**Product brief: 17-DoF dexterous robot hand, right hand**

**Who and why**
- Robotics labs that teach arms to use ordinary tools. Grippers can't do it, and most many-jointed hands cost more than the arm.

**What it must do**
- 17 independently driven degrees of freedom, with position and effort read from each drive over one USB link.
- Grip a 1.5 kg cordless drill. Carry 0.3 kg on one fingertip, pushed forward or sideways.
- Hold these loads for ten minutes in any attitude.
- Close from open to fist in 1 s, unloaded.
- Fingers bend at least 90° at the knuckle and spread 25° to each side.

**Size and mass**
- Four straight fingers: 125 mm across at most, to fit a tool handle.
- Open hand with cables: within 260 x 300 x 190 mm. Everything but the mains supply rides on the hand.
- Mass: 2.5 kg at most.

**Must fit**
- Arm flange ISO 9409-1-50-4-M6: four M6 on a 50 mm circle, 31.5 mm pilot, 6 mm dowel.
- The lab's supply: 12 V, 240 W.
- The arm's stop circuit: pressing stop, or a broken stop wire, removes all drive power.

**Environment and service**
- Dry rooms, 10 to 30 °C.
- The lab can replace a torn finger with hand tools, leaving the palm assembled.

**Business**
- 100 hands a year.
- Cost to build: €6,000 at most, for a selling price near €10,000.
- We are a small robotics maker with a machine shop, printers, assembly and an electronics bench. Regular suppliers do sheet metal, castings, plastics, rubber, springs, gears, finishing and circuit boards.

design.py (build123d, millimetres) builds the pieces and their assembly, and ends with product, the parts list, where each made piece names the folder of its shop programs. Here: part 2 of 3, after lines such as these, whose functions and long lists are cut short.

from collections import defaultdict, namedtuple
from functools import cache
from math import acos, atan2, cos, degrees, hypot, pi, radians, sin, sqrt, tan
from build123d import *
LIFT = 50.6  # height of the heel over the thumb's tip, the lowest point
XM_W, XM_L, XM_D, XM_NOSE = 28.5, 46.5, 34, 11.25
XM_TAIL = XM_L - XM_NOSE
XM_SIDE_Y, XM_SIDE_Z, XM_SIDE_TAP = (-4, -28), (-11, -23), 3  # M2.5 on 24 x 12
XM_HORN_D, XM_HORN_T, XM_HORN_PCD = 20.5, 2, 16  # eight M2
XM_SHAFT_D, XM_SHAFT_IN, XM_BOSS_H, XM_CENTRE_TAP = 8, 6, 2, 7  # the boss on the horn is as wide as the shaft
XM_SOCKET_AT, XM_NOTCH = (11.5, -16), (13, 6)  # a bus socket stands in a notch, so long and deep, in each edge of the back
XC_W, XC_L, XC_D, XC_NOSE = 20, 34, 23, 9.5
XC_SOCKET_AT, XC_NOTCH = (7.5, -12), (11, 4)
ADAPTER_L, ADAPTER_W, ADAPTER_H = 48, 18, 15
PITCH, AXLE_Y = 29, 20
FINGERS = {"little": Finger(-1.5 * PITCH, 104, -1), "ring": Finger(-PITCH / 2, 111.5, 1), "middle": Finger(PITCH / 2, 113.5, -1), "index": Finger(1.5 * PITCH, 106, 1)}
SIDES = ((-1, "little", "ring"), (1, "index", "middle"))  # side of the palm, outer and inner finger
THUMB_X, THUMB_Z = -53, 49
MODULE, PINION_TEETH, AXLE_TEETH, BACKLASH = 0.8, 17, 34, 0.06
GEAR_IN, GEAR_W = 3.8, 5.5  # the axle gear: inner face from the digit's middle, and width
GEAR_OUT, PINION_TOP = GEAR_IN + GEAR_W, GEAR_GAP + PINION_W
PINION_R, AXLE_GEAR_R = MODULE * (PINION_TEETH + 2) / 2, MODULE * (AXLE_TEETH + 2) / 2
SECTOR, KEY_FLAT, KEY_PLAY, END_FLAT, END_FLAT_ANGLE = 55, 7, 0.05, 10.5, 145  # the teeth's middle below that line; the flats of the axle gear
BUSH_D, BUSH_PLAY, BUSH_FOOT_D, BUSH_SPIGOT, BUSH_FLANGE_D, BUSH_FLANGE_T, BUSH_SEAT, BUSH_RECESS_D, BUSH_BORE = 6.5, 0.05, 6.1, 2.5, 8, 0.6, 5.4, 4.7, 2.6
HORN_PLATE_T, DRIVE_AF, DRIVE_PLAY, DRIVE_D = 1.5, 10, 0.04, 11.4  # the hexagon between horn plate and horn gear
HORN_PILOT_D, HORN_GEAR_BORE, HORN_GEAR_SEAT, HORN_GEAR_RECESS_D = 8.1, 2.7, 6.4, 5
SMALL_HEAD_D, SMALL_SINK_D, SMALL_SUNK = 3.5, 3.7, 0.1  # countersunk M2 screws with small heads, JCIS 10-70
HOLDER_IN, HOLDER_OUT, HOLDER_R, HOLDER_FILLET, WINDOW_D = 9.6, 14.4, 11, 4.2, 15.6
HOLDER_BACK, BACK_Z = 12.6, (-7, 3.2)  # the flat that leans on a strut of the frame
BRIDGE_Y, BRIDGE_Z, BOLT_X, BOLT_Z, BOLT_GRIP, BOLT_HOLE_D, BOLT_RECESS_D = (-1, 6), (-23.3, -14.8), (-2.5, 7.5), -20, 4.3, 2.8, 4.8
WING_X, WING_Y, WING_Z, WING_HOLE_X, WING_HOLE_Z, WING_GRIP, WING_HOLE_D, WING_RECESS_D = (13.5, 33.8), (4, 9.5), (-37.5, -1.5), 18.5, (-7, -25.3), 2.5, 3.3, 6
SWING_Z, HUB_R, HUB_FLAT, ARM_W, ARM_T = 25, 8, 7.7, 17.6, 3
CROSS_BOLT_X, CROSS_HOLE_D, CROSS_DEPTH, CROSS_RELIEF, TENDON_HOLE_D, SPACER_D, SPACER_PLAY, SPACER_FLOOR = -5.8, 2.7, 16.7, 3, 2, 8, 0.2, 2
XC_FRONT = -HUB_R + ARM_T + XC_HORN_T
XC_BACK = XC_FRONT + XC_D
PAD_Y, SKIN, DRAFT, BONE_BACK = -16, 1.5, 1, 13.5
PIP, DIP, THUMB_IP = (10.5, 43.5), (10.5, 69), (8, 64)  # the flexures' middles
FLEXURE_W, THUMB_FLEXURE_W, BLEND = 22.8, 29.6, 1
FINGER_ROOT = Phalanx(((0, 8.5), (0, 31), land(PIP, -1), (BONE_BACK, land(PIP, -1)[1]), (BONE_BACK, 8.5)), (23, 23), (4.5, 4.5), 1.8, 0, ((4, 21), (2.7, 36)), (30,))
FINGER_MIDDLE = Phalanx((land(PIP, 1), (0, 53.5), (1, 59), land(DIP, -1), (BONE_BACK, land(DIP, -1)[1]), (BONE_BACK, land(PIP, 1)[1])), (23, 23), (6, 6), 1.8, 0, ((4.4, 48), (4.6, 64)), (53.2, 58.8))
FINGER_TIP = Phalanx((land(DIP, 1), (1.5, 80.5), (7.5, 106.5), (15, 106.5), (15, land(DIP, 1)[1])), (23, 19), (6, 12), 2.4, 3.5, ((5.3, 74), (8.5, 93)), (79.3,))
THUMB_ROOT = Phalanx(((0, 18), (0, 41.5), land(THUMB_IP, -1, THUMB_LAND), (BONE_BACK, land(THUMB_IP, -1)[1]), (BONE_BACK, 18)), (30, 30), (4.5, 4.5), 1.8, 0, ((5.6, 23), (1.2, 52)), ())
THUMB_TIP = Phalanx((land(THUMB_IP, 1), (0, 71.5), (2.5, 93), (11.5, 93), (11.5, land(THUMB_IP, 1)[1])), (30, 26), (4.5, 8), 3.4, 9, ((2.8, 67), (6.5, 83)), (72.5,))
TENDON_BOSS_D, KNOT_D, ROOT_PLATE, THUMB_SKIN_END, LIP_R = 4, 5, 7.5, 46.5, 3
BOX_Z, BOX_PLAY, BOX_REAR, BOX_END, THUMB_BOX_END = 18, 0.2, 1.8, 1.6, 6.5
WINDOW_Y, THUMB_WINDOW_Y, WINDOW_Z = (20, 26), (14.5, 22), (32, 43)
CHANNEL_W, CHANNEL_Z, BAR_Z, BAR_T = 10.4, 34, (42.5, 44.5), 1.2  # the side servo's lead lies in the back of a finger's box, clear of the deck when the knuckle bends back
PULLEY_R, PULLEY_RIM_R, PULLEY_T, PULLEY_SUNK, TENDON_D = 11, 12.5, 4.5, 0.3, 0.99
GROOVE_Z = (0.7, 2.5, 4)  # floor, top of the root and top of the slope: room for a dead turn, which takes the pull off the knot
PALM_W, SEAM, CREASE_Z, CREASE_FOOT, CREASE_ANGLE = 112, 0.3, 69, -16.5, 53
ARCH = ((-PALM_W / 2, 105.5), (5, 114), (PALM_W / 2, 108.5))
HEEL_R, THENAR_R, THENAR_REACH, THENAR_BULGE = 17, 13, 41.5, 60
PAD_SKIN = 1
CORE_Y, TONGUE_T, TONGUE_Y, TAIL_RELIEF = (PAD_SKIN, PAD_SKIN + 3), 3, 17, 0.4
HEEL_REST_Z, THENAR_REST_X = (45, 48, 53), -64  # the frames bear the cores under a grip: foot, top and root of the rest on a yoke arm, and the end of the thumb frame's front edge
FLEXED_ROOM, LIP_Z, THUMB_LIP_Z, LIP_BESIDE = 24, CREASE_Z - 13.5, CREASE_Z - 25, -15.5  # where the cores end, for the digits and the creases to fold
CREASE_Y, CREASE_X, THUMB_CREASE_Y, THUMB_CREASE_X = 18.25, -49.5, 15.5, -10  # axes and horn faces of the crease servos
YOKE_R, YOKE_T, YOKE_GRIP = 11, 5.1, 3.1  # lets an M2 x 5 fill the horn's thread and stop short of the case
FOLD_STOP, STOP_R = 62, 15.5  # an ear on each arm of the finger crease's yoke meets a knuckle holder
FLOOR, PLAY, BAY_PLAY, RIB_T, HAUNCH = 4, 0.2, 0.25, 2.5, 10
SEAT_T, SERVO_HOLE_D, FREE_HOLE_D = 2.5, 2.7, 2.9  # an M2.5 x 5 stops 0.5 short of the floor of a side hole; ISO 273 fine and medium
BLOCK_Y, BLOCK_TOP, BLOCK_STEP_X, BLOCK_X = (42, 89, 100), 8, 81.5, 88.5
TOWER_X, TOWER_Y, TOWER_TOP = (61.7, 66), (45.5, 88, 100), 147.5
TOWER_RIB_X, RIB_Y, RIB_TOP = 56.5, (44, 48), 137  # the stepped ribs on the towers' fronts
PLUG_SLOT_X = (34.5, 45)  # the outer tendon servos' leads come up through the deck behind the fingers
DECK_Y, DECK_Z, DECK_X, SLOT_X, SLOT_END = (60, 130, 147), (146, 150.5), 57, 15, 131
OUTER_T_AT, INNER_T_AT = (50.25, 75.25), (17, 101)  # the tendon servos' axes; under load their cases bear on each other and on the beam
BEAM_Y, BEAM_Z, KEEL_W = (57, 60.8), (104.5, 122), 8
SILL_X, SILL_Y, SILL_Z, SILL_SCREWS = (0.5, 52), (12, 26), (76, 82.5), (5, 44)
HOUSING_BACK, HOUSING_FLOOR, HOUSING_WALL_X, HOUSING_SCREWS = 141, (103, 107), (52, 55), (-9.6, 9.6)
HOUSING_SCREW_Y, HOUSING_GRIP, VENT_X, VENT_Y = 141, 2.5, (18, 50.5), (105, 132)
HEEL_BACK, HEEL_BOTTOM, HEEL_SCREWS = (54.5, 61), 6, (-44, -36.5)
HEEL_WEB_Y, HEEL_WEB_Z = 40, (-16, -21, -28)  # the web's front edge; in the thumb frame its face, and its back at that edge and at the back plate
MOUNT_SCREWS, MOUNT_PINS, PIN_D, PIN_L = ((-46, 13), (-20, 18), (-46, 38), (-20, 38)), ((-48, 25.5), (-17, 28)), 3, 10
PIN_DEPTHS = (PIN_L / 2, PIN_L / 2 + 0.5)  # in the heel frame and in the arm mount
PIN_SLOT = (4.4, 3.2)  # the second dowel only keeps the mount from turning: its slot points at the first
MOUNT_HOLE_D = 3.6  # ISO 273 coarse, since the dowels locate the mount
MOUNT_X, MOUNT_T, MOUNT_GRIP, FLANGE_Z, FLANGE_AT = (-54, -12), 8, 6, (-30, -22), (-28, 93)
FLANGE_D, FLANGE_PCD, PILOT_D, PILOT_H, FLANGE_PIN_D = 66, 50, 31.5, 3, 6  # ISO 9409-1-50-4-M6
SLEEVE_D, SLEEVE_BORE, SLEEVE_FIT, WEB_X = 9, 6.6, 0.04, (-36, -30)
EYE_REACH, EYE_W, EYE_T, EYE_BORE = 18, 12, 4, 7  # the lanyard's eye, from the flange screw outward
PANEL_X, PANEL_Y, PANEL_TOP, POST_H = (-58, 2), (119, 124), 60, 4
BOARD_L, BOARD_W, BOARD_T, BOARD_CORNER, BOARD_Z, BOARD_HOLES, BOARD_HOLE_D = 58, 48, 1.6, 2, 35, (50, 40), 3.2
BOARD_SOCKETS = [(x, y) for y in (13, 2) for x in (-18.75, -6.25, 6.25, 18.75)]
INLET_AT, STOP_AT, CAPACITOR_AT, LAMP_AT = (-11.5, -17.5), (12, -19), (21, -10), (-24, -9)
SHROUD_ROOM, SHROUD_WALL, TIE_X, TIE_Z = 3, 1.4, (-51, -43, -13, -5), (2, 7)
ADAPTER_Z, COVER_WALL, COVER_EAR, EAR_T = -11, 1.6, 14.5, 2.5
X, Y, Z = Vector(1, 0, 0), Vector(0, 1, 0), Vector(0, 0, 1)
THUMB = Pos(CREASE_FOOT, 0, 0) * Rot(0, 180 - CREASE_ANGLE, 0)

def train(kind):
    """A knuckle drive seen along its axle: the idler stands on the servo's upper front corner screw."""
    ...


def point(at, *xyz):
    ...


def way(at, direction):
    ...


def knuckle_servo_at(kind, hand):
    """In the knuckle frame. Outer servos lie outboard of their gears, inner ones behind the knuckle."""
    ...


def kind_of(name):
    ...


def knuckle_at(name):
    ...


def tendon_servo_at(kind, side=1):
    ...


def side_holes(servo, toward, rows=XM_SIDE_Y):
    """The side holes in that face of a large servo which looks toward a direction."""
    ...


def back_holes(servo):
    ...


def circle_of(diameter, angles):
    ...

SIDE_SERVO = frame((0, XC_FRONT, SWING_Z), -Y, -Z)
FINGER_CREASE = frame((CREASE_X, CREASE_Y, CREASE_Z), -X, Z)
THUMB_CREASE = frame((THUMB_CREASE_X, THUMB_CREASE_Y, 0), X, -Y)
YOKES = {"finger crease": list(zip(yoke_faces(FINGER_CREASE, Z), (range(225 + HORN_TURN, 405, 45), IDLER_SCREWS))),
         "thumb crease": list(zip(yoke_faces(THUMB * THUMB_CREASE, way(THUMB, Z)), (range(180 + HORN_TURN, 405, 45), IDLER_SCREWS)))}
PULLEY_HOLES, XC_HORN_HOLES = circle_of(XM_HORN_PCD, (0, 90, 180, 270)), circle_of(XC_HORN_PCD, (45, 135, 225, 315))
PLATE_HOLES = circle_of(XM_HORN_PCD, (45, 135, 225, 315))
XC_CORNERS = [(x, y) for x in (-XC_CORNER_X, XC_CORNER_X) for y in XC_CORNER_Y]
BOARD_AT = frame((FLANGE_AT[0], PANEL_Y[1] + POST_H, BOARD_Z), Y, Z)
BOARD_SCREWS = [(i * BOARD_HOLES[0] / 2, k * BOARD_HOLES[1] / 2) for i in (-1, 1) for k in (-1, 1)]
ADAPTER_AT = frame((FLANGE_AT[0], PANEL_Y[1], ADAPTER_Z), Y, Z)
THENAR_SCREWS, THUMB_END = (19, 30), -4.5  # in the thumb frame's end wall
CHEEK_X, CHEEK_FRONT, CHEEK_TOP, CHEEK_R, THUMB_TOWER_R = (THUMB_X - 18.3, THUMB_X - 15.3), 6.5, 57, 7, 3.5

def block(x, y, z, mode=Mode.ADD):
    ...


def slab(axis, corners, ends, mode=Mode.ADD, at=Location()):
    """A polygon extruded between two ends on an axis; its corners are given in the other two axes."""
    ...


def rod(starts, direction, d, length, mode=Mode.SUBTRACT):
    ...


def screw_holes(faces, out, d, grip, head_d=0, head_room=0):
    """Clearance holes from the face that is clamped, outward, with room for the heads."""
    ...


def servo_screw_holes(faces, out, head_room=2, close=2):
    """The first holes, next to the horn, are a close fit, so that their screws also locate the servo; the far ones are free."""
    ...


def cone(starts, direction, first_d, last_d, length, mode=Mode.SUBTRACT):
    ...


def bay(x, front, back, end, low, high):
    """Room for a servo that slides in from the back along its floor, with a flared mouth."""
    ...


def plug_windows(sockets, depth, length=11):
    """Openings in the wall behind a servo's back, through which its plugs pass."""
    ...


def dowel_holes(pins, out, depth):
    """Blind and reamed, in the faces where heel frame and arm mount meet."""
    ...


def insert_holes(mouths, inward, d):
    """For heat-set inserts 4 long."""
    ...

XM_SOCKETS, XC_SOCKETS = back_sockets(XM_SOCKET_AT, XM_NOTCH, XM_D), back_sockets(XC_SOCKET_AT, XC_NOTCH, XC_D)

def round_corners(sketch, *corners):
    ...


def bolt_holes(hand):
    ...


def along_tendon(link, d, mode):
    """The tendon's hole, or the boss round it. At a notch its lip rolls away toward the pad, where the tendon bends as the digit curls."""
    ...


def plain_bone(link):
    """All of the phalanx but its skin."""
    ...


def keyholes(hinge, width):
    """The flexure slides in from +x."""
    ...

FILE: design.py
def make_root_bone(link, hinge, end_wall):
    """The first phalanx, with the box that is pushed over the side servo."""
    half, pocket = link.widths[0] / 2, XC_W / 2 + BOX_PLAY
    front, back, top, root = XC_FRONT - PAD_Y, XC_BACK - PAD_Y, SWING_Z + XC_L - XC_NOSE, link.profile[0][1]
    reach, lean = ARM_W / 2 + 0.45, radians(33)
    with BuildPart() as bone:
        add(plain_bone(link))
        block((-half, half), (front, back + BOX_REAR), (BOX_Z, top + end_wall))
        block((-half, half), (BONE_BACK - 1, front), (BOX_Z, link.profile[2][1]))
        rod([(x, back, SWING_Z - y) for x, y in XC_CORNERS if y > 0], Y, 4.6, BOX_REAR, Mode.ADD)
        block((-pocket, pocket), (front - 0.3, back), (0, top + BOX_PLAY), Mode.SUBTRACT)
        block((-half - 1, half + 1), (ROOT_PLATE, front), (0, BOX_Z), Mode.SUBTRACT)
        rod([(0, ROOT_PLATE, SWING_Z)], Y, 2 * reach, front - ROOT_PLATE)  # the carrier's front arm swings here
        fan = [(x, SWING_Z + (reach - x * cos(lean)) / sin(lean)) for x in (reach * cos(lean), half - 1.4)]
        fan += [(half + 1, fan[-1][1]), (half + 1, 0)]
        slab("y", fan + [(-x, z) for x, z in reversed(fan)], (ROOT_PLATE, front - 1), Mode.SUBTRACT)
        block((-reach, reach), (ROOT_PLATE, front), (0, SWING_Z), Mode.SUBTRACT)
        if link == THUMB_ROOT:
            slab("x", [(link.cap[0] + 1, root), (ROOT_PLATE, root + 4), (ROOT_PLATE, root)], (-half, half), Mode.SUBTRACT)
            block((-3, 3), (link.cap[0] + 1, ROOT_PLATE), (root, root + 4), Mode.SUBTRACT)
        else:  # bevelled, to swing past the next finger's holder
            slab("x", [(link.cap[0] + 0.3, root), (link.cap[0] + 0.8, root + 3), (ROOT_PLATE, root + 7.5), (ROOT_PLATE, root)], (-half, half), Mode.SUBTRACT)
        mouth = link.tendon[0][1] + 1
        slab("y", [(-1, mouth), (1, mouth), (0.55 * (mouth - root), root + 2.5), (-0.55 * (mouth - root), root + 2.5)], (link.tendon[0][0] - 1, ROOT_PLATE), Mode.SUBTRACT)
        along_tendon(link, TENDON_HOLE_D, Mode.SUBTRACT)
        keyholes(hinge, THUMB_FLEXURE_W if link == THUMB_ROOT else FLEXURE_W)
        rod([(0, back, SWING_Z)], Y, SPACER_D + 0.4, BOX_REAR)
        block((-SPACER_D / 2 - 0.2, SPACER_D / 2 + 0.2), (back, back + BOX_REAR), (0, SWING_Z), Mode.SUBTRACT)
        rod([(x, back, SWING_Z - y) for x, y in XC_CORNERS], Y, 2.2, BOX_REAR)
        plug_windows([Pos(0, -PAD_Y, 0) * SIDE_SERVO * at for at in XC_SOCKETS], XC_NOTCH[1] + BOX_REAR)
        block((-half, half), THUMB_WINDOW_Y if link == THUMB_ROOT else WINDOW_Y, WINDOW_Z, Mode.SUBTRACT)
        rear = back + BOX_REAR
        if link == FINGER_ROOT:  # the lead is threaded under the bar before the finger is pushed on, and a tie behind the bar takes its pull
            block((-CHANNEL_W / 2 - 2, CHANNEL_W / 2 + 2), (rear, rear + 2 * BAR_T), BAR_Z)
            block((-CHANNEL_W / 2, CHANNEL_W / 2), (back, rear + BAR_T), (CHANNEL_Z, top + end_wall), Mode.SUBTRACT)
        else:
            block((-4, 4), (rear, rear + 2 * BAR_T), (top - 5, top - 3))  # the bar that the lead is tied to
            block((-2, 2), (rear, rear + BAR_T), (top - 5, top - 3), Mode.SUBTRACT)
            block((-half, half), (back - 4.5, back - 2), (BOX_Z + 2, BOX_Z + 14), Mode.SUBTRACT)
            for x in (-half, half - 2):
                for z, high in ((35, 5.5), (42, 3.5)):
                    slab("x", [(back, z - 2), (back, z + 2), (back + high, z + 0.5), (back + high, z - 0.5)], (x, x + 2))
    return bone.part


def make_middle_bone():
    with BuildPart() as bone:
        add(plain_bone(FINGER_MIDDLE))
        along_tendon(FINGER_MIDDLE, TENDON_HOLE_D, Mode.SUBTRACT)
        for hinge in (PIP, DIP):
            keyholes(hinge, FLEXURE_W)
    return bone.part


def make_tip_bone(link, hinge):
    with BuildPart() as bone:
        add(plain_bone(link))
        along_tendon(link, TENDON_HOLE_D, Mode.SUBTRACT)
        keyholes(hinge, THUMB_FLEXURE_W if link == THUMB_TIP else FLEXURE_W)
        rod([(0, link.tendon[-1][0] - 1.5, link.tendon[-1][1])], Y, KNOT_D, 12)  # the tendon's knot
    return bone.part


def in_hand(x, z):
    """A point of the thumb frame, seen on the palm."""
    p = point(THUMB, x, 0, z)
    return p.X, p.Z


def crease_x(z, beside=0):
    """Where a line beside the thumb crease (toward the thumb if positive) stands at a height."""
    return CREASE_FOOT + z / tan(radians(CREASE_ANGLE)) + beside / sin(radians(CREASE_ANGLE))


def finger_pad_outline():
    low = CREASE_Z + SEAM / 2
    with BuildSketch() as outline:
        with BuildLine():
            Polyline(ARCH[0], (-PALM_W / 2, low), (PALM_W / 2, low), ARCH[2])
            ThreePointArc(*ARCH)
        make_face()
    return outline.sketch.face()


def heel_pad_outline(edge=0, top=CREASE_Z - SEAM / 2, beside=-SEAM / 2):
    """The skin's outline, or with an edge the core's."""
    left = edge - PALM_W / 2
    with BuildSketch() as outline:
        Polygon((left, edge), (crease_x(edge, beside), edge), (crease_x(top, beside), top), (left, top), align=None)
        round_corners(outline, ((left, edge), HEEL_R - edge))
        if edge:
            round_corners(outline, ((crease_x(top, beside), top), 3))
    return outline.sketch.face()


def thumb_pad_outline(edge=0, top=CREASE_Z - SEAM / 2):
    corner, far = in_hand(1.6 - edge, THENAR_REACH - edge), THENAR_BULGE - edge
    bulge = (far, corner[1] + (far - corner[0]) * tan(radians(CREASE_ANGLE)))
    with BuildSketch() as outline:
        Polygon(in_hand(-edge, SEAM / 2), corner, bulge, (PALM_W / 2 - edge, top), (crease_x(top, SEAM / 2), top), align=None)
        round_corners(outline, (corner, THENAR_R - edge), (bulge, THENAR_R - edge))
        if edge:
            round_corners(outline, (in_hand(0, 0), 3))
    return outline.sketch.face()


def make_pad_skin(outline):
    """Its lips reach past the core, over the creases and the knuckles, and give way there."""
    with BuildPart() as skin:
        extrude(Plane.XZ * outline, PAD_SKIN, dir=Y)
    return skin.part


def make_finger_pad_core():
    steps = [(max(-PALM_W / 2 + 1, min(PALM_W / 2 - 1, f.x + s * PITCH / 2)), f.z - FLEXED_ROOM) for f in FINGERS.values() for s in (-1, 1)]
    with BuildPart() as core:
        slab("y", [(steps[0][0], CREASE_Z + SEAM), *steps, (steps[-1][0], CREASE_Z + SEAM)], CORE_Y)
        block(SILL_X, (CORE_Y[1], SILL_Y[1] - 3), (SILL_Z[0] - TONGUE_T, SILL_Z[0]))
        screw_holes([(x, TONGUE_Y, SILL_Z[0]) for x in SILL_SCREWS], -Z, 3.3, TONGUE_T)
    return core.part


def make_heel_pad_core():
    with BuildPart() as core:
        extrude(Plane.XZ.offset(-CORE_Y[0]) * heel_pad_outline(1, LIP_Z, LIP_BESIDE), CORE_Y[1] - CORE_Y[0], dir=Y)
        block((HEEL_SCREWS[0] - 3.5, HEEL_SCREWS[1] + 3.5), (CORE_Y[0], TONGUE_Y + 5), (HEEL_BOTTOM - TONGUE_T, HEEL_BOTTOM))
        screw_holes([(x, TONGUE_Y, HEEL_BOTTOM) for x in HEEL_SCREWS], -Z, 3.3, TONGUE_T)
        block((CREASE_X - 1, CREASE_X + XM_D + 1), (CORE_Y[1] - TAIL_RELIEF, CORE_Y[1]), (CREASE_Z - XM_TAIL - 1, CREASE_Z), Mode.SUBTRACT)  # clears the crease servo's tail
    return core.part


def make_thumb_pad_core():
    with BuildPart() as core:
        extrude(Plane.XZ.offset(-CORE_Y[0]) * thumb_pad_outline(1, THUMB_LIP_Z), CORE_Y[1] - CORE_Y[0], dir=Y)
        room = [in_hand(THUMB_X + 22, 60), in_hand(THUMB_X + 16, THUMB_Z - FLEXED_ROOM), in_hand(THUMB_X - 19, THUMB_Z - FLEXED_ROOM)]  # for the flexed thumb
        slab("y", [*room, (room[-1][0], CREASE_Z), (PALM_W, CREASE_Z), (PALM_W, room[0][1])], CORE_Y, Mode.SUBTRACT)
        tongue = [(x, z) for x, z in ((THUMB_END, 14.5), (THUMB_END + TONGUE_T, 14.5), (THUMB_END + TONGUE_T, 34), (THUMB_END, 34))]
        slab("y", tongue, (CORE_Y[0], TONGUE_Y + 5), at=THUMB)
        screw_holes([point(THUMB, THUMB_END, TONGUE_Y, z) for z in THENAR_SCREWS], way(THUMB, X), 3.3, TONGUE_T)
    return core.part


# Lower palms
def knuckle_wall(knuckle, kind, hand, bottom):
    """The wall that a holder is bolted to"""
    x, y, z = knuckle.position
    gears = train(kind)
    block((x - PITCH / 2, x + PITCH / 2), (y + BRIDGE_Y[1], y + HOLDER_BACK), (bottom, z + BRIDGE_Z[1] - 0.2))
    rod([point(knuckle, hand * (GEAR_IN - 0.5), *gears.idler)], hand * X, 2 * PINION_R + 1, GEAR_W + 1.5)
    if kind == "inner":  # open behind the insert that lies under the idler
        block((x + hand * (GEAR_IN - 0.5), x + hand * (GEAR_OUT + 1)), (y + BRIDGE_Y[1] + 4, y + HOLDER_BACK), (z + BOLT_Z, z + BRIDGE_Z[1]), Mode.SUBTRACT)


def top_holes(servo):
    return [p for p in side_holes(servo, Z, XM_SIDE_Y[:1]) if abs(p.X) > TOWER_X[1] + 3]


def deck_holes(kind, side):
    return back_holes(tendon_servo_at(kind, side)) if kind == "outer" else side_holes(tendon_servo_at(kind, side), Z)


def wing_holes(name, y):
    return [point(knuckle_at(name), FINGERS[name].hand * WING_HOLE_X, y, z) for z in WING_HOLE_Z]


def make_finger_frame():
    """Four-finger lower palm: two side blocks and two towers under a deck, round nine servos."""
    outer, inner = train("outer"), train("inner")
    inner_front, inner_back = AXLE_Y + inner.front, AXLE_Y + inner.back
    servos = {name: knuckle_at(name) * knuckle_servo_at(kind_of(name), f.hand) for name, f in FINGERS.items()}
    face = servos["index"].position.X
    floor = FINGERS["ring"].z + inner.bottom - FLOOR
    crease = (CREASE_X - PLAY, CREASE_X + XM_D + PLAY)
    with BuildPart() as palm:
        for side, out, mid in SIDES:
            across = lambda *xs: [side * x for x in xs]
            mirrored = lambda *corners: [(side * x, y) for x, y in corners]
            low, high, front = FINGERS[out].z + outer.bottom, FINGERS[out].z + outer.top, AXLE_Y + outer.front
            block(across(0, face - 7), (AXLE_Y + BRIDGE_Y[1], inner_back), (floor, FINGERS[mid].z + inner.bottom))
            block(across(face - 7.5, face - 0.5), (front - 3, BLOCK_Y[1] - 4), (low - FLOOR, floor + FLOOR))
            block(across(face - 1, BLOCK_STEP_X), (front - 3, BLOCK_Y[1] - 4), (low - FLOOR, low))
            # side block: front wall behind the holder's wing, and top plate
            block(across(face + 1, FINGERS["index"].x + WING_X[1]), (AXLE_Y + WING_Y[1], front - PLAY), (FINGERS[out].z + WING_Z[0], high))
            slab("z", mirrored((face - PLAY, BEAM_Y[0]), (TOWER_X[0] - 2, BLOCK_Y[0]), (BLOCK_X, BLOCK_Y[0]), (BLOCK_X, BLOCK_Y[1]), (BLOCK_STEP_X, BLOCK_Y[2]), (TOWER_X[0] - 4, BLOCK_Y[2]), (face - PLAY, BLOCK_Y[1] - 4)), (high, high + BLOCK_TOP))
            block(across(face + 3, FINGERS["index"].x + WING_X[1]), (AXLE_Y + WING_Y[1], BLOCK_Y[0]), (high, high + 2.5))  # ties the front wall to the top plate, over the upper wing screw's insert
            bay(across(face - PLAY, face + XM_D), front, AXLE_Y + outer.back, BLOCK_Y[2], low, high)
            cone([p + Z * BAY_PLAY for p in top_holes(servos[out])], -Z, 8, 5, BAY_PLAY, Mode.ADD)  # a ramped pad under the upper screw
            # tower wall, ending short where the pulley's way thins it, with the lug for a cable tie
            slab("z", mirrored((TOWER_X[0], TOWER_Y[0]), (TOWER_X[1], TOWER_Y[0]), (TOWER_X[1], TOWER_Y[1]), (TOWER_X[0] + 1.3, TOWER_Y[2] - 5), (TOWER_X[0], TOWER_Y[2] - 5)), (high + 1, TOWER_TOP + side))
            block(across(*TOWER_X), (TOWER_Y[1] + 2, TOWER_Y[2]), (high + BLOCK_TOP, DECK_Z[0] - XM_D), Mode.SUBTRACT)
            block(across(TOWER_X[1], 74.5), (46, 48.2), (high + 1, high + BLOCK_TOP + 14))
            block(across(TOWER_X[1] + 0.6, 69.8), (46, 48.2), (high + BLOCK_TOP + 1, high + BLOCK_TOP + 8), Mode.SUBTRACT)
            block(across(TOWER_RIB_X, TOWER_X[0]), (TOWER_Y[0], DECK_Y[0]), (TOWER_TOP + side - FLOOR, TOWER_TOP + side))
            block(across(TOWER_RIB_X, TOWER_X[0]), RIB_Y, (high + 1, RIB_TOP))
            # rib between two fingers, and half of the deck
            block(across(PITCH - 2, PITCH + 2), RIB_Y, (BEAM_Z[0], RIB_TOP))
            block(across(PITCH - 2, PITCH + 2), (TOWER_Y[0], DECK_Y[0]), (BEAM_Z[0], TOWER_TOP + side))
            slab("z", mirrored((SLOT_X, DECK_Y[0]), (TOWER_X[1] - 2, DECK_Y[0]), (TOWER_X[1] - 2, TOWER_Y[1]), (DECK_X, TOWER_Y[2]), (DECK_X, DECK_Y[1]), (TOWER_X[0], DECK_Y[1]), (TOWER_X[0], DECK_Y[2]), (0, DECK_Y[2]), (0, SLOT_END), (SLOT_X, SLOT_END)), DECK_Z)
            block(across(0, TOWER_X[0]), BEAM_Y, BEAM_Z)
            # keel and struts: the holders lean on their ends, so that the tendons' pull passes straight to the beam
            block(across(0, KEEL_W / 2), (AXLE_Y + HOLDER_BACK, BEAM_Y[1]), (floor, FINGERS[mid].z))
            block(across(0, KEEL_W / 2), (BEAM_Y[1], inner_back), (floor, BEAM_Z[0]))
            block(across(PITCH / 2 + HOLDER_IN, 1.5 * PITCH - HOLDER_IN), (AXLE_Y + HOLDER_BACK, BEAM_Y[1]), (FINGERS[mid].z + inner.top + 0.25, FINGERS[out].z + 4))
        for name, f in FINGERS.items():
            knuckle_wall(knuckle_at(name), kind_of(name), f.hand, floor)
        for side, out, _ in SIDES:  # room for the winged holders
            x, y, z = knuckle_at(out).position
            block((x + side * (WING_X[0] - PLAY), x + side * PITCH), (0, y + WING_Y[1]), (0, z), Mode.SUBTRACT)
            block((x + side * HOLDER_IN, x + side * (HOLDER_OUT + PLAY)), (0, y + HOLDER_BACK), (z + BRIDGE_Z[1] + 1, z + HOLDER_R), Mode.SUBTRACT)
        # the crease servo cuts under the ring finger's wall: a haunch below the knuckle servo's horn holds that wall to the floor
        y, z = AXLE_Y + HOLDER_BACK, floor + FLOOR
        slab("x", [(y, z), (y + HAUNCH, z), (y, z + HAUNCH)], (servos["ring"].position.X + 0.3, -KEEL_W / 2))
        block(SILL_X, SILL_Y, SILL_Z)
        # the finger crease servo hangs on a ribbed tongue
        back, tail = CREASE_Y + XM_W / 2, CREASE_Z - XM_TAIL + 2.5
        block(crease, (0, back), (0, CREASE_Z + XM_NOSE + PLAY), Mode.SUBTRACT)
        block(crease, (0, inner_front), (floor + FLOOR, CREASE_Z + XM_NOSE + PLAY), Mode.SUBTRACT)
        edges = (crease[0] + 1, crease[1] - 3.5)  # its lead leaves beside the tongue
        slab("y", [(edges[0], floor + 1), (edges[0], tail + 8), (edges[0] + 6, tail), (edges[1] - 3.5, tail), (edges[1], tail + 8), (edges[1], floor + 1)], (back, back + 5))
        for x in (edges[0], CREASE_X + XM_D / 2, edges[1] - RIB_T):  # between the screws
            slab("x", [(back + 1, floor + 1), (back + 24, floor + 1), (back + 5, tail + 8), (back + 1, tail + 8)], (x, x + RIB_T))
        # above the lead the tongue's root flares toward the keel, and runs out over the yoke's arm
        slab("y", [(edges[1], floor - HAUNCH), (crease[1] + 1, floor - 1.5), (-KEEL_W / 2, floor - 1.5), (0, floor), (edges[1], floor)], (back, back + 5))
        servo_screw_holes(side_holes(FINGER_CREASE, Y), Y, 5 - SEAT_T)
        rod([(CREASE_X - XM_HORN_T - YOKE_T - 0.4, CREASE_Y, CREASE_Z)], X, 2 * YOKE_R + 1.2, XM_D + PLAY + 2 * (XM_HORN_T + YOKE_T + 0.4))
        # the outer tendon servos and their pulleys slide in from the back
        reach = OUTER_T_AT[0] + PULLEY_RIM_R + 0.6
        block((-reach, reach), (BEAM_Y[1], DECK_Y[1]), (BEAM_Z[0] + 0.3, DECK_Z[0] - XM_D), Mode.SUBTRACT)
        block((-TOWER_X[0], TOWER_X[0]), (BEAM_Y[1], DECK_Y[1]), (DECK_Z[0] - XM_D, DECK_Z[0]), Mode.SUBTRACT)
        block((1 - SLOT_X, SLOT_X - 1), (BEAM_Y[0] - 2, BEAM_Y[1] + 6), BEAM_Z)  # stiffens the beam behind the keel
        for name, f in FINGERS.items():  # the knuckle servos slide in from the back, with their gears
            z = f.z + train(kind_of(name)).idler[1]
            block((f.x + f.hand * (GEAR_IN - 1), f.x + f.hand * (GEAR_OUT + 1)), (BEAM_Y[0] - 2, BLOCK_Y[2]), (z, z + PINION_R + 0.5), Mode.SUBTRACT)
        for servo in servos.values():
            servo_screw_holes(side_holes(servo, -Z), -Z, 3.5)
        servo_screw_holes([p for _, out, _ in SIDES for p in top_holes(servos[out])], Z, BLOCK_TOP - SEAT_T)
        insert_holes([point(knuckle_at(name), *p) for name, f in FINGERS.items() for p in bolt_holes(f.hand)], Y, 2.5)
        servo_screw_holes([p for side in (-1, 1) for p in deck_holes("outer", side) + deck_holes("inner", side)], Z, BLOCK_TOP - SEAT_T, close=0)
        for at in (tendon_servo_at("outer", side) * socket for side in (-1, 1) for socket in XM_SOCKETS):
            x, y, _ = at.position
            plug_windows([at], XM_NOTCH[1] + 3)
            block([edge * x / abs(x) for edge in PLUG_SLOT_X], (y - 2.4, y + 2.4), DECK_Z, Mode.SUBTRACT)
        insert_holes([p for _, out, _ in SIDES for p in wing_holes(out, WING_Y[1])], Y, 3)
        for name in FINGERS:  # the inner tendons pass through the beam, the outer ones through a notch in its lower edge
            start, end = tendon_run(name)
            if kind_of(name) == "inner":
                rod([start + (end - start) * 0.2], end - start, 3, (end - start).length * 0.5)
            else:
                x, _, z = start + (end - start) * (BEAM_Y[1] - start.Y) / (end.Y - start.Y)
                block((x - 2, x + 2), BEAM_Y, (BEAM_Z[0], z + 1.5), Mode.SUBTRACT)
        insert_holes([(x, TONGUE_Y, SILL_Z[0]) for x in SILL_SCREWS], Z, 3)
        screw_holes([(x, HOUSING_SCREW_Y, DECK_Z[0]) for x in HOUSING_SCREWS], Z, 3.3, HOUSING_GRIP, 6, 2)
    return palm.part


def tendon_run(name):
    """The free run of a tendon, from the guide behind its knuckle to its pulley."""
    start, groove = point(knuckle_at(name), 0, HOLDER_BACK, 0), XM_HORN_T + GROOVE_Z[1] - TENDON_D / 2
    if name == "thumb":
        return start, point(tendon_servo_at(name), 0, 0, groove) - Z * PULLEY_R
    side = 1 if start.X > 0 else -1
    if abs(start.X) > PITCH:
        return start, point(tendon_servo_at("outer", side), 0, 0, groove) - side * X * PULLEY_R
    return start, point(tendon_servo_at("inner", side), 0, 0, groove) - Z * PULLEY_R

def make_bottom_housing():
    """Slides over the middle and ring tendon servos from the back."""
    rear, sockets = INNER_T_AT[1] + XM_TAIL + 0.5, INNER_T_AT[1] - XM_SOCKET_AT[1]
    with BuildPart() as housing:
        block((-BLOCK_STEP_X, BLOCK_STEP_X), (BLOCK_Y[2] + PLAY, HOUSING_BACK), HOUSING_FLOOR)
        block((-TOWER_X[0], TOWER_X[0]), (rear, DECK_Y[2]), (HOUSING_FLOOR[0], DECK_Z[0]))
        for side in (-1, 1):
            across = lambda *xs: [side * x for x in xs]
            block(across(*HOUSING_WALL_X), (BLOCK_Y[2] + PLAY, rear), (HOUSING_FLOOR[1], DECK_Z[0]))
            block(across(HOUSING_WALL_X[1], TOWER_X[0]), (DECK_Y[1], rear), (HOUSING_FLOOR[1], DECK_Z[0]))
            block(across(TOWER_X[0], BLOCK_STEP_X), (DECK_Y[1], DECK_Y[2] - 4), (111.5, 118.5))  # an ear to tie the leads to
            rod([(side * 73, DECK_Y[1] + 6, 111.5)], Z, 2.5, 7)
            # vents under and behind the servo, and an opening for its plugs
            block(across(*VENT_X), VENT_Y, HOUSING_FLOOR, Mode.SUBTRACT)
            block(across(INNER_T_AT[0], VENT_X[1]), (rear, DECK_Y[2]), (HOUSING_FLOOR[1] + 2, DECK_Z[0] - 4), Mode.SUBTRACT)
            block(across(VENT_X[1], HOUSING_WALL_X[1] + 1), (sockets - 7, sockets + 7), (HOUSING_FLOOR[0], DECK_Z[0]), Mode.SUBTRACT)
        insert_holes([(x, HOUSING_SCREW_Y, DECK_Z[0]) for x in HOUSING_SCREWS], -Z, 3)
    return housing.part


def make_thumb_frame():
    """Thumb lower palm, in the thumb frame: crease, knuckle and tendon servo lie one over the other."""
    gears, tendon = train("thumb"), tendon_servo_at("thumb")
    servo = knuckle_at("thumb") * knuckle_servo_at("thumb", 1)
    base, low, high = XM_W / 2, THUMB_Z + gears.bottom, THUMB_Z + gears.top
    front, back, face = AXLE_Y + gears.front, AXLE_Y + gears.back, servo.position.X
    tendon_back = tendon.position.X + XM_D
    with BuildPart() as palm:
        block((CHEEK_X[0], THUMB_END), (AXLE_Y + BRIDGE_Y[1], back + 4), (base, low))
        block((THENAR_REST_X, THUMB_END), (CORE_Y[1], front), (base, low))  # the thumb pad's core lies on this edge
        block((THUMB_END - 6, THUMB_END), (CORE_Y[1], front - PLAY), (base, 35))
        block((THUMB_X + HOLDER_OUT + PLAY, THUMB_END), (front - 3.5, front - PLAY), (base, high + 1))
        block((face + 0.5, THUMB_END), (front - 3.5, back + 4), (high, high + FLOOR))
        block((face + XM_D, THUMB_END), (front - 3.5, back + 4), (base, high))
        knuckle_wall(knuckle_at("thumb"), "thumb", 1, base)
        # a filling and a post beside the holder join that wall to the servo's bay and its upper plate
        block((face - 2, face + 10), (AXLE_Y + BRIDGE_Y[1], front - PLAY), (base, THUMB_Z + BRIDGE_Z[1] - 0.2))
        block((THUMB_X + HOLDER_OUT + 0.5, face + 10), (AXLE_Y + BRIDGE_Y[1], front - PLAY), (base, high + FLOOR + 1))
        # the holders lean on the upper plate and on a buttress beside the cheek
        block((THUMB_X + HOLDER_IN + 1.2, face + 10), (AXLE_Y + HOLDER_BACK, front + 4), (high, high + FLOOR + 1))
        slab("x", [(AXLE_Y + HOLDER_BACK, base), (AXLE_Y + HOLDER_BACK, THUMB_Z + 2), (front + 2, THUMB_Z + 2), (front + 22, base)], (CHEEK_X[1], THUMB_X - HOLDER_IN))
        # tower of the tendon servo
        block((-17.5, THUMB_END), (38, 50), (high + 1, 90))
        fillet(palm.edges().filter_by(Axis.X).group_by(Axis.Z)[-1], THUMB_TOWER_R)
        block((-37, -17), (47, 50), (high + 1, 88))
        block((face + 0.5, tendon_back + 1), (50, tendon.position.Y - XM_NOSE - PLAY), (high + 1, high + FLOOR + 6))  # the servo's nose bears here
        block((tendon_back, tendon_back + FLOOR + 0.5), (49, tendon.position.Y + XM_TAIL), (high + 1, high + FLOOR + XM_W + 2))
        # cheek plate, with an eye for the leads
        with BuildSketch(Plane.YZ.offset(CHEEK_X[0])) as cheek:
            Polygon((back + 4, base), (back + 4, 36), (102, 46), (102, 63), (82, 63), (82, 52), (66, 52), (66, 64.5), (45, 62.5), (36, CHEEK_TOP), (CHEEK_FRONT, CHEEK_TOP), (CHEEK_FRONT, 36), (AXLE_Y + BRIDGE_Y[1], 22), (AXLE_Y + BRIDGE_Y[1], base), align=None)
            round_corners(cheek, ((CHEEK_FRONT, CHEEK_TOP), CHEEK_R), ((102, 63), CHEEK_R), ((82, 63), CHEEK_R), ((102, 46), CHEEK_R))
            with Locations((60, 60.5)):
                Circle(2.5, mode=Mode.SUBTRACT)
        extrude(amount=CHEEK_X[1] - CHEEK_X[0], dir=X)
        bay((face - PINION_TOP - 1, face + XM_D), front, back, back + 4, low, high)
        slab("z", [(face + XM_D, back), (face + XM_D + 1, back + 4), (face + XM_D, back + 4)], (low, high), Mode.SUBTRACT)
        servo_screw_holes(side_holes(THUMB_CREASE, Z), Z, 40)  # a key reaches them through the upper plate
        servo_screw_holes(side_holes(servo, -Z, XM_SIDE_Y[1:]), -Z)
        servo_screw_holes(back_holes(servo), X, close=1)  # behind the idler
        plug_windows([unit * at for unit in (servo, tendon) for at in XM_SOCKETS], XM_NOTCH[1] + FLOOR + 0.5)
        insert_holes([point(knuckle_at("thumb"), *p) for p in bolt_holes(1)], Y, 2.5)
        servo_screw_holes(back_holes(tendon), X, close=0)
        insert_holes([(THUMB_END, TONGUE_Y, z) for z in THENAR_SCREWS], -X, 3)
    return palm.part


def yoke_seat(at, angles):
    """In an arm's inner face: a flared channel leads the horn's boss in, and its round end centres it."""
    r, depth = (XM_SHAFT_D + PLAY) / 2, XM_BOSS_H + PLAY
    slab("z", [(-r, 0), (r, 0), (r, 8), (r + 2, YOKE_R + 1), (-r - 2, YOKE_R + 1), (-r, 8)], (0, depth), Mode.SUBTRACT, at)
    rod([at.position], way(at, Z), 2 * r, depth)
    slab("x", [(8.5, 0), (YOKE_R + 1, 0), (YOKE_R + 1, 1)], (-YOKE_R, YOKE_R), Mode.SUBTRACT, at)
    screw_holes([point(at, x, y, 0) for x, y in circle_of(XM_HORN_PCD, angles)], way(at, Z), 2.2, YOKE_GRIP, 4.2, YOKE_T - YOKE_GRIP)


def make_heel_frame():
    """Third lower palm: a back plate with a yoke for each crease servo"""
    left, right = CREASE_X - XM_HORN_T - YOKE_T, CREASE_X + XM_D + XM_HORN_T + PLAY
    lower, upper = THUMB_CREASE_X + XM_HORN_T, THUMB_CREASE_X - XM_D - XM_HORN_T - PLAY - YOKE_T
    neck, top = CREASE_Y - 5, CREASE_Z - 27
    # Without power the finger section leans back on a shoulder of each arm, or falls forward on their ears
    left_rest, right_rest = (FINGERS[name].z + train(kind_of(name)).bottom - FLOOR for name in ("little", "ring"))
    folded, holders = Pos(0, CREASE_Y, CREASE_Z) * Rot(FOLD_STOP, 0, 0), AXLE_Y + BRIDGE_Y[0] - CREASE_Y
    ear = [tuple(point(folded, 0, holders, z))[1:] for z in (YOKE_R - 2, STOP_R)] + [(CORE_Y[1] + 0.4, CREASE_Z + 5.5), (CREASE_Y - YOKE_R + 1, CREASE_Z - 4)]
    with BuildPart() as heel:
        slab("y", [(left, 12), (left + 6, HEEL_BOTTOM), (-26, HEEL_BOTTOM), in_hand(lower + YOKE_T, -8), in_hand(upper, -8), in_hand(upper, -27), (right - 1, 58), (right - 1, top), (left, top)], HEEL_BACK)
        slab("y", [(left, 12), (left + 6, HEEL_BOTTOM), (-32, HEEL_BOTTOM), in_hand(lower + YOKE_T, -16.8), in_hand(lower, -16.8), in_hand(lower, -26), (left, 22)], (CORE_Y[1], HEEL_BACK[0]))
        shoulder = lambda z: [(neck, CREASE_Z), (CREASE_Y + 9, z - 2), (38, z - 2), (40, z), (48, z)]
        pad_rest = [(CORE_Y[1], HEEL_REST_Z[1]), (neck, HEEL_REST_Z[2])]  # the heel pad's core lies on both arms, which slope away under the folding finger pad
        slab("x", [(CORE_Y[1], 20), *pad_rest, *shoulder(left_rest), (HEEL_BACK[1], top), (HEEL_BACK[1], 20)], (left, left + YOKE_T))
        slab("x", [(CORE_Y[1], HEEL_REST_Z[0]), *pad_rest, *shoulder(right_rest), (HEEL_BACK[1], 58), (HEEL_BACK[1], HEEL_REST_Z[0])], (right, right + YOKE_T))
        for x in (left, right):
            rod([(x, CREASE_Y, CREASE_Z)], X, 2 * YOKE_R, YOKE_T, Mode.ADD)
            slab("x", ear, (x, x + YOKE_T))
        for x, reach in ((lower, -18), (upper, -29)):
            slab("x", [(THUMB_CREASE_Y - 2, 0), (THUMB_CREASE_Y - 2, reach), (HEEL_BACK[1], reach), (HEEL_BACK[1], -8), (THUMB_CREASE_Y + 6, 8)], (x, x + YOKE_T), at=THUMB)
            rod([point(THUMB, x, THUMB_CREASE_Y, 0)], way(THUMB, X), 2 * YOKE_R, YOKE_T, Mode.ADD)
        slab("y", [(right + YOKE_T, HEEL_REST_Z[0]), in_hand(upper + YOKE_T, -21), in_hand(upper + YOKE_T, -28)], (THUMB_CREASE_Y - 2, HEEL_BACK[0]))  # a gusset where two arms meet
        # a web between the sweeps of the two servos ties both idlers' arms to the foot
        face, thin, thick = HEEL_WEB_Z
        slab("x", [(HEEL_WEB_Y, face), (HEEL_BACK[1], face), (HEEL_BACK[1], thick), (HEEL_BACK[0], thick), (HEEL_WEB_Y, thin)], (upper + 1, lower + 1), at=THUMB)
        for arms in YOKES.values():
            for at, angles in arms:
                yoke_seat(at, angles)
        insert_holes([(x, HEEL_BACK[1], z) for x, z in MOUNT_SCREWS], -Y, 3)
        dowel_holes(MOUNT_PINS, -Y, PIN_DEPTHS[0])
        insert_holes([(x, TONGUE_Y, HEEL_BOTTOM) for x in HEEL_SCREWS], Z, 3)
    return heel.part


FLANGE_HOLES = [(FLANGE_AT[0] + x, FLANGE_AT[1] + y) for x, y in circle_of(FLANGE_PCD, (45, 135, 225, 315))]
FLANGE_PIN = (FLANGE_AT[0] + FLANGE_PCD / 2, FLANGE_AT[1], FLANGE_Z[0])
COVER_SCREWS = ((0, -COVER_EAR), (0, COVER_EAR))


def make_arm_mount():
    """A cradle from the heel frame to the arm's flange, with a panel for the electrics.

    The four M6 screws and their washers bear on brass sleeves; a straight key reaches them with the finger crease folded to 60 degrees
    """
    front, top, flange_t = HEEL_BACK[1], 43, FLANGE_Z[1] - FLANGE_Z[0]
    with BuildPart() as mount:
        block(MOUNT_X, (front, front + MOUNT_T), (FLANGE_Z[0], top))
        block(PANEL_X, PANEL_Y, (FLANGE_Z[0], PANEL_TOP))
        block(MOUNT_X, (front, PANEL_Y[1]), FLANGE_Z)
        rod([(*FLANGE_AT, FLANGE_Z[0])], Z, FLANGE_D, flange_t, Mode.ADD)
        block((MOUNT_X[1], PANEL_X[1]), (FLANGE_AT[1], PANEL_Y[0]), FLANGE_Z)
        block(PANEL_X, (PANEL_Y[1], PANEL_Y[1] + 5), FLANGE_Z, Mode.SUBTRACT)
        slab("x", [(front + 1, FLANGE_Z[1]), (front + 1, top), (front + MOUNT_T + 3, top), (PANEL_Y[0], 8), (PANEL_Y[0] + 1, 8), (PANEL_Y[0] + 1, FLANGE_Z[1])], WEB_X)
        rod([(*FLANGE_AT, FLANGE_Z[0])], -Z, PILOT_D - 0.1, PILOT_H - 1, Mode.ADD)
        cone([(*FLANGE_AT, FLANGE_Z[0] - PILOT_H + 1)], -Z, PILOT_D - 0.1, PILOT_D - 2.1, 1, Mode.ADD)
        rod([(*p, FLANGE_Z[0]) for p in FLANGE_HOLES], Z, SLEEVE_D, flange_t)
        rod([FLANGE_PIN], Z, FLANGE_PIN_D, flange_t)  # reamed for the flange's dowel
        dowel_holes(MOUNT_PINS[:1], Y, PIN_DEPTHS[1])
        first, second = (Vector(x, front, z) for x, z in MOUNT_PINS)
        with BuildSketch(Plane(second, x_dir=second - first, z_dir=Y)):
            SlotOverall(*PIN_SLOT)
        extrude(amount=PIN_DEPTHS[1], mode=Mode.SUBTRACT)
        screw_holes([(x, front, z) for x, z in MOUNT_SCREWS], Y, MOUNT_HOLE_D, MOUNT_GRIP, 7, PANEL_Y[1] - front)  # a key reaches them through the panel
        for x in TIE_X:  # slots for the ties that grip the supply, stop and USB cables
            block((x - 1, x + 1), PANEL_Y, TIE_Z, Mode.SUBTRACT)
        posts = [point(BOARD_AT, *p, 0) for p in BOARD_SCREWS]
        rod(posts, -Y, 7, POST_H, Mode.ADD)
        insert_holes(posts, -Y, 3)
        rod([point(ADAPTER_AT, *p, 0) for p in COVER_SCREWS], -Y, 8, 7, Mode.ADD)
        insert_holes([point(ADAPTER_AT, *p, 0) for p in COVER_SCREWS], -Y, 3)
    return mount.part


def make_lanyard_eye():
    """Lies on a flange sleeve, under the screw's washer, and reaches out past the flange's edge"""
    with BuildPart() as eye:
        with BuildSketch(), Locations((-EYE_REACH / 2, 0)):
            SlotOverall(EYE_REACH + EYE_W, EYE_W)
        extrude(amount=EYE_T)
        rod([(0, 0, 0)], Z, SLEEVE_BORE, EYE_T)
        rod([(-EYE_REACH, 0, 0)], Z, EYE_BORE, EYE_T)
    return eye.part


def make_adapter_cover():
    """Open at both ends for the plugs"""
    x, y = ADAPTER_L / 2 + PLAY, ADAPTER_W / 2 + PLAY
    with BuildPart() as cover:
        block((-x - COVER_WALL, x + COVER_WALL), (-y - COVER_WALL, y + COVER_WALL), (0, ADAPTER_H + COVER_WALL))
        fillet(cover.edges().filter_by(Axis.Z), 2)
        block((-5, 5), (-COVER_EAR - 4, COVER_EAR + 4), (0, EAR_T))
        block((-x, x), (-y, y), (0, ADAPTER_H), Mode.SUBTRACT)
        block((-2 * x, 2 * x), (-6.5, 6.5), (0, 11.5), Mode.SUBTRACT)
        rod([(*p, 0) for p in COVER_SCREWS], Z, 3.3, EAR_T)
    return cover.part


def make_splitter_cover():
    """Covers the copper and the small parts; the sockets, the capacitor and the lamp stand through it"""
    x, y, ceiling = BOARD_L / 2 + PLAY, BOARD_W / 2 + PLAY, BOARD_T + SHROUD_ROOM
    windows = [(at, (11, 6)) for at in BOARD_SOCKETS] + [(INLET_AT, (17.5, 10)), (STOP_AT, (14, 8))]
    with BuildPart() as cover:
        block((-x - SHROUD_WALL, x + SHROUD_WALL), (-y - SHROUD_WALL, y + SHROUD_WALL), (0.4 - POST_H, ceiling + SHROUD_WALL))
        fillet(cover.edges().filter_by(Axis.Z), 2)
        block((-x, x), (-y, y), (-POST_H, ceiling), Mode.SUBTRACT)
        rod([(*p, BOARD_T) for p in BOARD_SCREWS], Z, 6.5, SHROUD_ROOM, Mode.ADD)
        rod([(*p, BOARD_T) for p in BOARD_SCREWS], Z, 3.3, SHROUD_ROOM + SHROUD_WALL)
        for (u, v), (length, width) in windows:
            block((u - length / 2, u + length / 2), (v - width / 2, v + width / 2), (ceiling, ceiling + SHROUD_WALL), Mode.SUBTRACT)
        for at, d in ((CAPACITOR_AT, 9), (LAMP_AT, 5.6)):
            rod([(*at, ceiling)], Z, d, SHROUD_WALL)
    return cover.part


def make_splitter_board():
    """Eight-way bus splitter with a fuse for each branch and the stop input"""
    with BuildPart() as board:
        with BuildSketch():
            RectangleRounded(BOARD_L, BOARD_W, BOARD_CORNER)
            with Locations(BOARD_SCREWS):
                Circle(BOARD_HOLE_D / 2, mode=Mode.SUBTRACT)
        extrude(amount=BOARD_T)
    return board.part


# Assembly: each function fits its copies, notes their joints and gives back its steps
HAND = Pos(0, 0, LIFT)
PLACES, BODIES = defaultdict(list), defaultdict(list, heel=[])
JOINS, JOINTS, COUPLES, DRIVES, TOOLS, CABLES = [], [], [], [], [], []
SOCKETS = {}  # the plugs in each servo, for its leads
# Continuous torque (a fifth of stall) and stall torque in N m, no-load speed in degrees a second, at 12 V
XM430_W210, XM430_W350, XC330_T288 = (0.6, 3.0, 462), (0.82, 4.1, 276), (0.2, 1.0, 390)
KNUCKLE_RATIO, GEAR_EFFICIENCY, TENDON_EFFICIENCY = AXLE_TEETH / PINION_TEETH, 0.85, 0.6  # a greased idler; friction 0.15 over about 190 degrees of tendon
TRAVEL, THUMB_TRAVEL, TAKE_UP, PAY_OUT = 25, 10, 20, 4  # of a tendon, from straight to fully curled; what its stretch and the knuckle add forward, and the knuckle backward
KNUCKLE_RANGE, SWING_RANGE, CURL, THUMB_CURL = [-20, 110], [-30, 30], 90, 100  # the controller's limits


def numbers(vector):
    return [round(v, 4) for v in vector]


def fit(piece, body, at):
    PLACES[piece].append(at)
    BODIES[body].append(copy := f"{piece}-{len(PLACES[piece])}")
    return copy


def put(copies, at=None, direction=None, travel=30):
    step = {"put": [copies] if isinstance(copies, str) else list(copies)}
    return step if at is None else {**step, "from": numbers(way(at, direction)), "travel": travel}


def group(name, steps, at, direction, travel=30):
    return [{"group": name, "steps": steps}, put("@" + name, at, direction, travel)]


def screws(piece, body, at, faces, out, grip=0, travel=10):
    """Screws whose heads bear at grip from the faces that they clamp."""
    return put([fit(piece, body, at * Location(Plane(Vector(p) + out * grip, z_dir=out))) for p in faces], at, out, travel)


def inserts(piece, host, body, at, mouths, out):
    step = screws(piece, body, at, mouths, out)
    JOINS.extend([copy, host, "press"] for copy in step["put"])  # inserts and sleeves are knurled, and melted in with an iron
    return step


def servo_screws(body, at, faces, out, travel=10):
    return screws("Servo screw", body, at, faces, out, SEAT_T, travel)


def plugs(name, host, body, at, sockets):
    SOCKETS[name] = [(body, at * socket) for socket in sockets]
    copies = [fit("Bus plug", body, place) for _, place in SOCKETS[name]]
    JOINS.extend([copy, host, "press"] for copy in copies)
    return put(copies, at * sockets[0], Z, 12)


def hinge(name, on, moves, at, spot, axis, **more):
    JOINTS.append({"name": name, "type": "hinge", "on": on, "moves": moves, "at": numbers(point(at, *spot)), "axis": numbers(way(at, axis)), **more})


def drive(joint, by, servo, ratio=1, efficiency=1, **more):
    rated, peak, speed = servo
    DRIVES.append({"joint": joint, "by": by, "rated": round(rated * ratio * efficiency, 2), "peak": round(peak * ratio * efficiency, 2), "speed": round(speed / ratio), "brake": False, **more})


def route(d, finish, *points):
    """A cable through (body, place, direction)."""
    CABLES.append({"d": d, "finish": finish, "through": [[body, numbers(spot), numbers(Vector(heading).normalized())] for body, spot, heading in points]})


def on(body, at, spot, heading):
    return body, point(at, *spot), way(at, heading)


def meshed(teeth, angle, centre, mate_teeth, mate_centre):
    """The angle of a tooth of the mate, about the axle, from that of a tooth of the gear."""
    line = degrees(atan2(mate_centre[1] - centre[1], mate_centre[0] - centre[0]))
    return line + 180 - (angle - line) * teeth / mate_teeth + 180 / mate_teeth


def gear_at(x, centre, angle, out):
    return Location(Plane((x, *centre), x_dir=(0, cos(radians(angle)), sin(radians(angle))), z_dir=out))


def knuckle_drive(name, palm, knuckle, hand):
    """The servo with its horn gear, idler and plugs, built aside."""
    gears, local = train(kind_of(name)), knuckle_servo_at(kind_of(name), hand)
    face, out, servo = local.position.X, way(local, Z), knuckle * local
    idler_angle = meshed(AXLE_TEETH, -SECTOR, (0, 0), PINION_TEETH, gears.idler)
    horn_at = knuckle * gear_at(face, gears.horn, meshed(PINION_TEETH, idler_angle, gears.idler, PINION_TEETH, gears.horn), out)
    idler_at = knuckle * gear_at(face, gears.idler, idler_angle, out)
    shaft_body, idler_body = f"{name} horn gear", f"{name} idler"
    case, shaft = fit("Knuckle servo", palm, servo), fit("Knuckle servo horn", shaft_body, horn_at)
    gear, idler = fit("Horn gear", shaft_body, horn_at), fit("Idler gear", idler_body, idler_at)
    steps = [put([case, shaft]), put(fit("Horn plate", shaft_body, horn_at), servo, Z, 5),
             screws("Plate screw", shaft_body, horn_at, [(x, y, XM_HORN_T) for x, y in PLATE_HOLES], Z, HORN_PLATE_T - SMALL_SUNK),
             put(gear, servo, Z, 8), screws("Horn gear screw", shaft_body, horn_at, [(0, 0, HORN_GEAR_SEAT)], Z, 0, 13),
             put(idler, servo, Z, 8), put(fit("Idler bushing", palm, idler_at), servo, Z, 12), screws("Idler screw", palm, idler_at, [(0, 0, BUSH_SEAT)], Z, 0, 26),
             plugs(f"{name} knuckle", case, palm, servo, XM_SOCKETS)]
    hinge(idler_body, palm, idler_body, knuckle, (face, *gears.idler), X)
    hinge(shaft_body, palm, shaft_body, knuckle, (face, *gears.horn), X)
    COUPLES.append({"follows": shaft_body, "drive": idler_body, "ratio": -1, "between": [gear, idler]})
    drive(f"{name} knuckle", [case, shaft], XM430_W210, KNUCKLE_RATIO, GEAR_EFFICIENCY)
    return steps, idler


def tendon_drive(name, palm, servo):
    """The servo with its pulley, built aside."""
    body, top = f"{name} pulley", XM_HORN_T + PULLEY_T - PULLEY_SUNK
    case, horn = fit("Tendon servo", palm, servo), fit("Tendon servo horn", body, servo)
    steps = [put([case, horn]), put(fit("Pulley", body, servo * Pos(0, 0, XM_HORN_T)), servo, Z, 6), screws("Horn screw", body, servo, [(x, y, top) for x, y in PULLEY_HOLES], Z)]
    travel, curl = (THUMB_TRAVEL, THUMB_CURL) if name == "thumb" else (TRAVEL, CURL)
    ratio = round(degrees(travel / PULLEY_R) / curl, 2)
    hinge(body, palm, body, servo, (0, 0, XM_HORN_T), Z, range=sorted(tendon_sense(name) * round(degrees(length / PULLEY_R)) for length in (-PAY_OUT, travel + TAKE_UP)))
    COUPLES.append({"follows": body, "drive": f"{name} curl", "ratio": tendon_sense(name) * ratio, "cable": True})
    # The tendon helps the knuckle to close, on an arm of WRAP_R; the pulley turns with the knuckle by WRAP_R / PULLEY_R as well
    drive(f"{name} curl", [case, horn], XM430_W350, ratio, TENDON_EFFICIENCY, **{"with": f"{name} knuckle"})
    return steps, case


def tendon_sense(name):
    """The way round its axis in which a pulley winds its tendon in."""
    start, end = tendon_run(name)
    servo = tendon_servo_at(kind_of(name), 1 if start.X > 0 else -1)
    return 1 if (end - servo.position).cross(end - start).dot(way(servo, Z)) > 0 else -1


def phalanges(name, knuckle):
    """The digit itself, built aside: skinned bones, joined by flexures."""
    at, root = knuckle * Pos(0, PAD_Y, 0), f"{name} root"
    if name == "thumb":
        links = [("Thumb root", root, THUMB_ROOT), ("Thumb tip", "thumb tip", THUMB_TIP)]
        flexures = [("Thumb flexure", "thumb curl", THUMB_IP, THUMB_CURL)]
    else:
        links = [("Finger root", root, FINGER_ROOT), ("Finger middle", f"{name} middle", FINGER_MIDDLE), ("Finger tip", f"{name} tip", FINGER_TIP)]
        flexures = [("Finger flexure", f"{name} curl", PIP, CURL), ("Finger flexure", f"{name} end curl", DIP, CURL)]
        COUPLES.append({"follows": f"{name} end curl", "drive": f"{name} curl", "ratio": 1, "cable": True})
    bones = [fit(f"{piece} bone", body, at) for piece, body, _ in links]
    skins = [fit(f"{piece} skin", body, at) for piece, body, _ in links]
    JOINS.extend([skin, bone, "overmould"] for skin, bone in zip(skins, bones))
    steps = [put(bones), put(skins, at, -Y, 12)]
    for k, (piece, joint, (y, z), curl) in enumerate(flexures):
        flexure = fit(piece, links[k][1], at * Pos(0, y, z))
        JOINS.extend([flexure, bone, "snap"] for bone in bones[k:k + 2])
        hinge(joint, links[k][1], links[k + 1][1], at, (0, y, z), X, range=[0, curl], flexes=flexure)
        steps.append(put(flexure, at, X, 32))
    y, z = links[-1][2].profile[2]
    TOOLS.append({"on": skins[-1], "at": numbers(point(at, 0, y - 1, z - 8)), "payload_kg": 0.3})  # a fifth of a cordless drill
    way_in = []
    for _, body, link in links:
        start, end = (Vector(0, *p) for p in link.tendon)
        way_in += [on(body, at, start + (end - start) * share, end - start) for share in ((0.05, 0.75) if body == root else (0.25, 0.8))]
    return steps, way_in
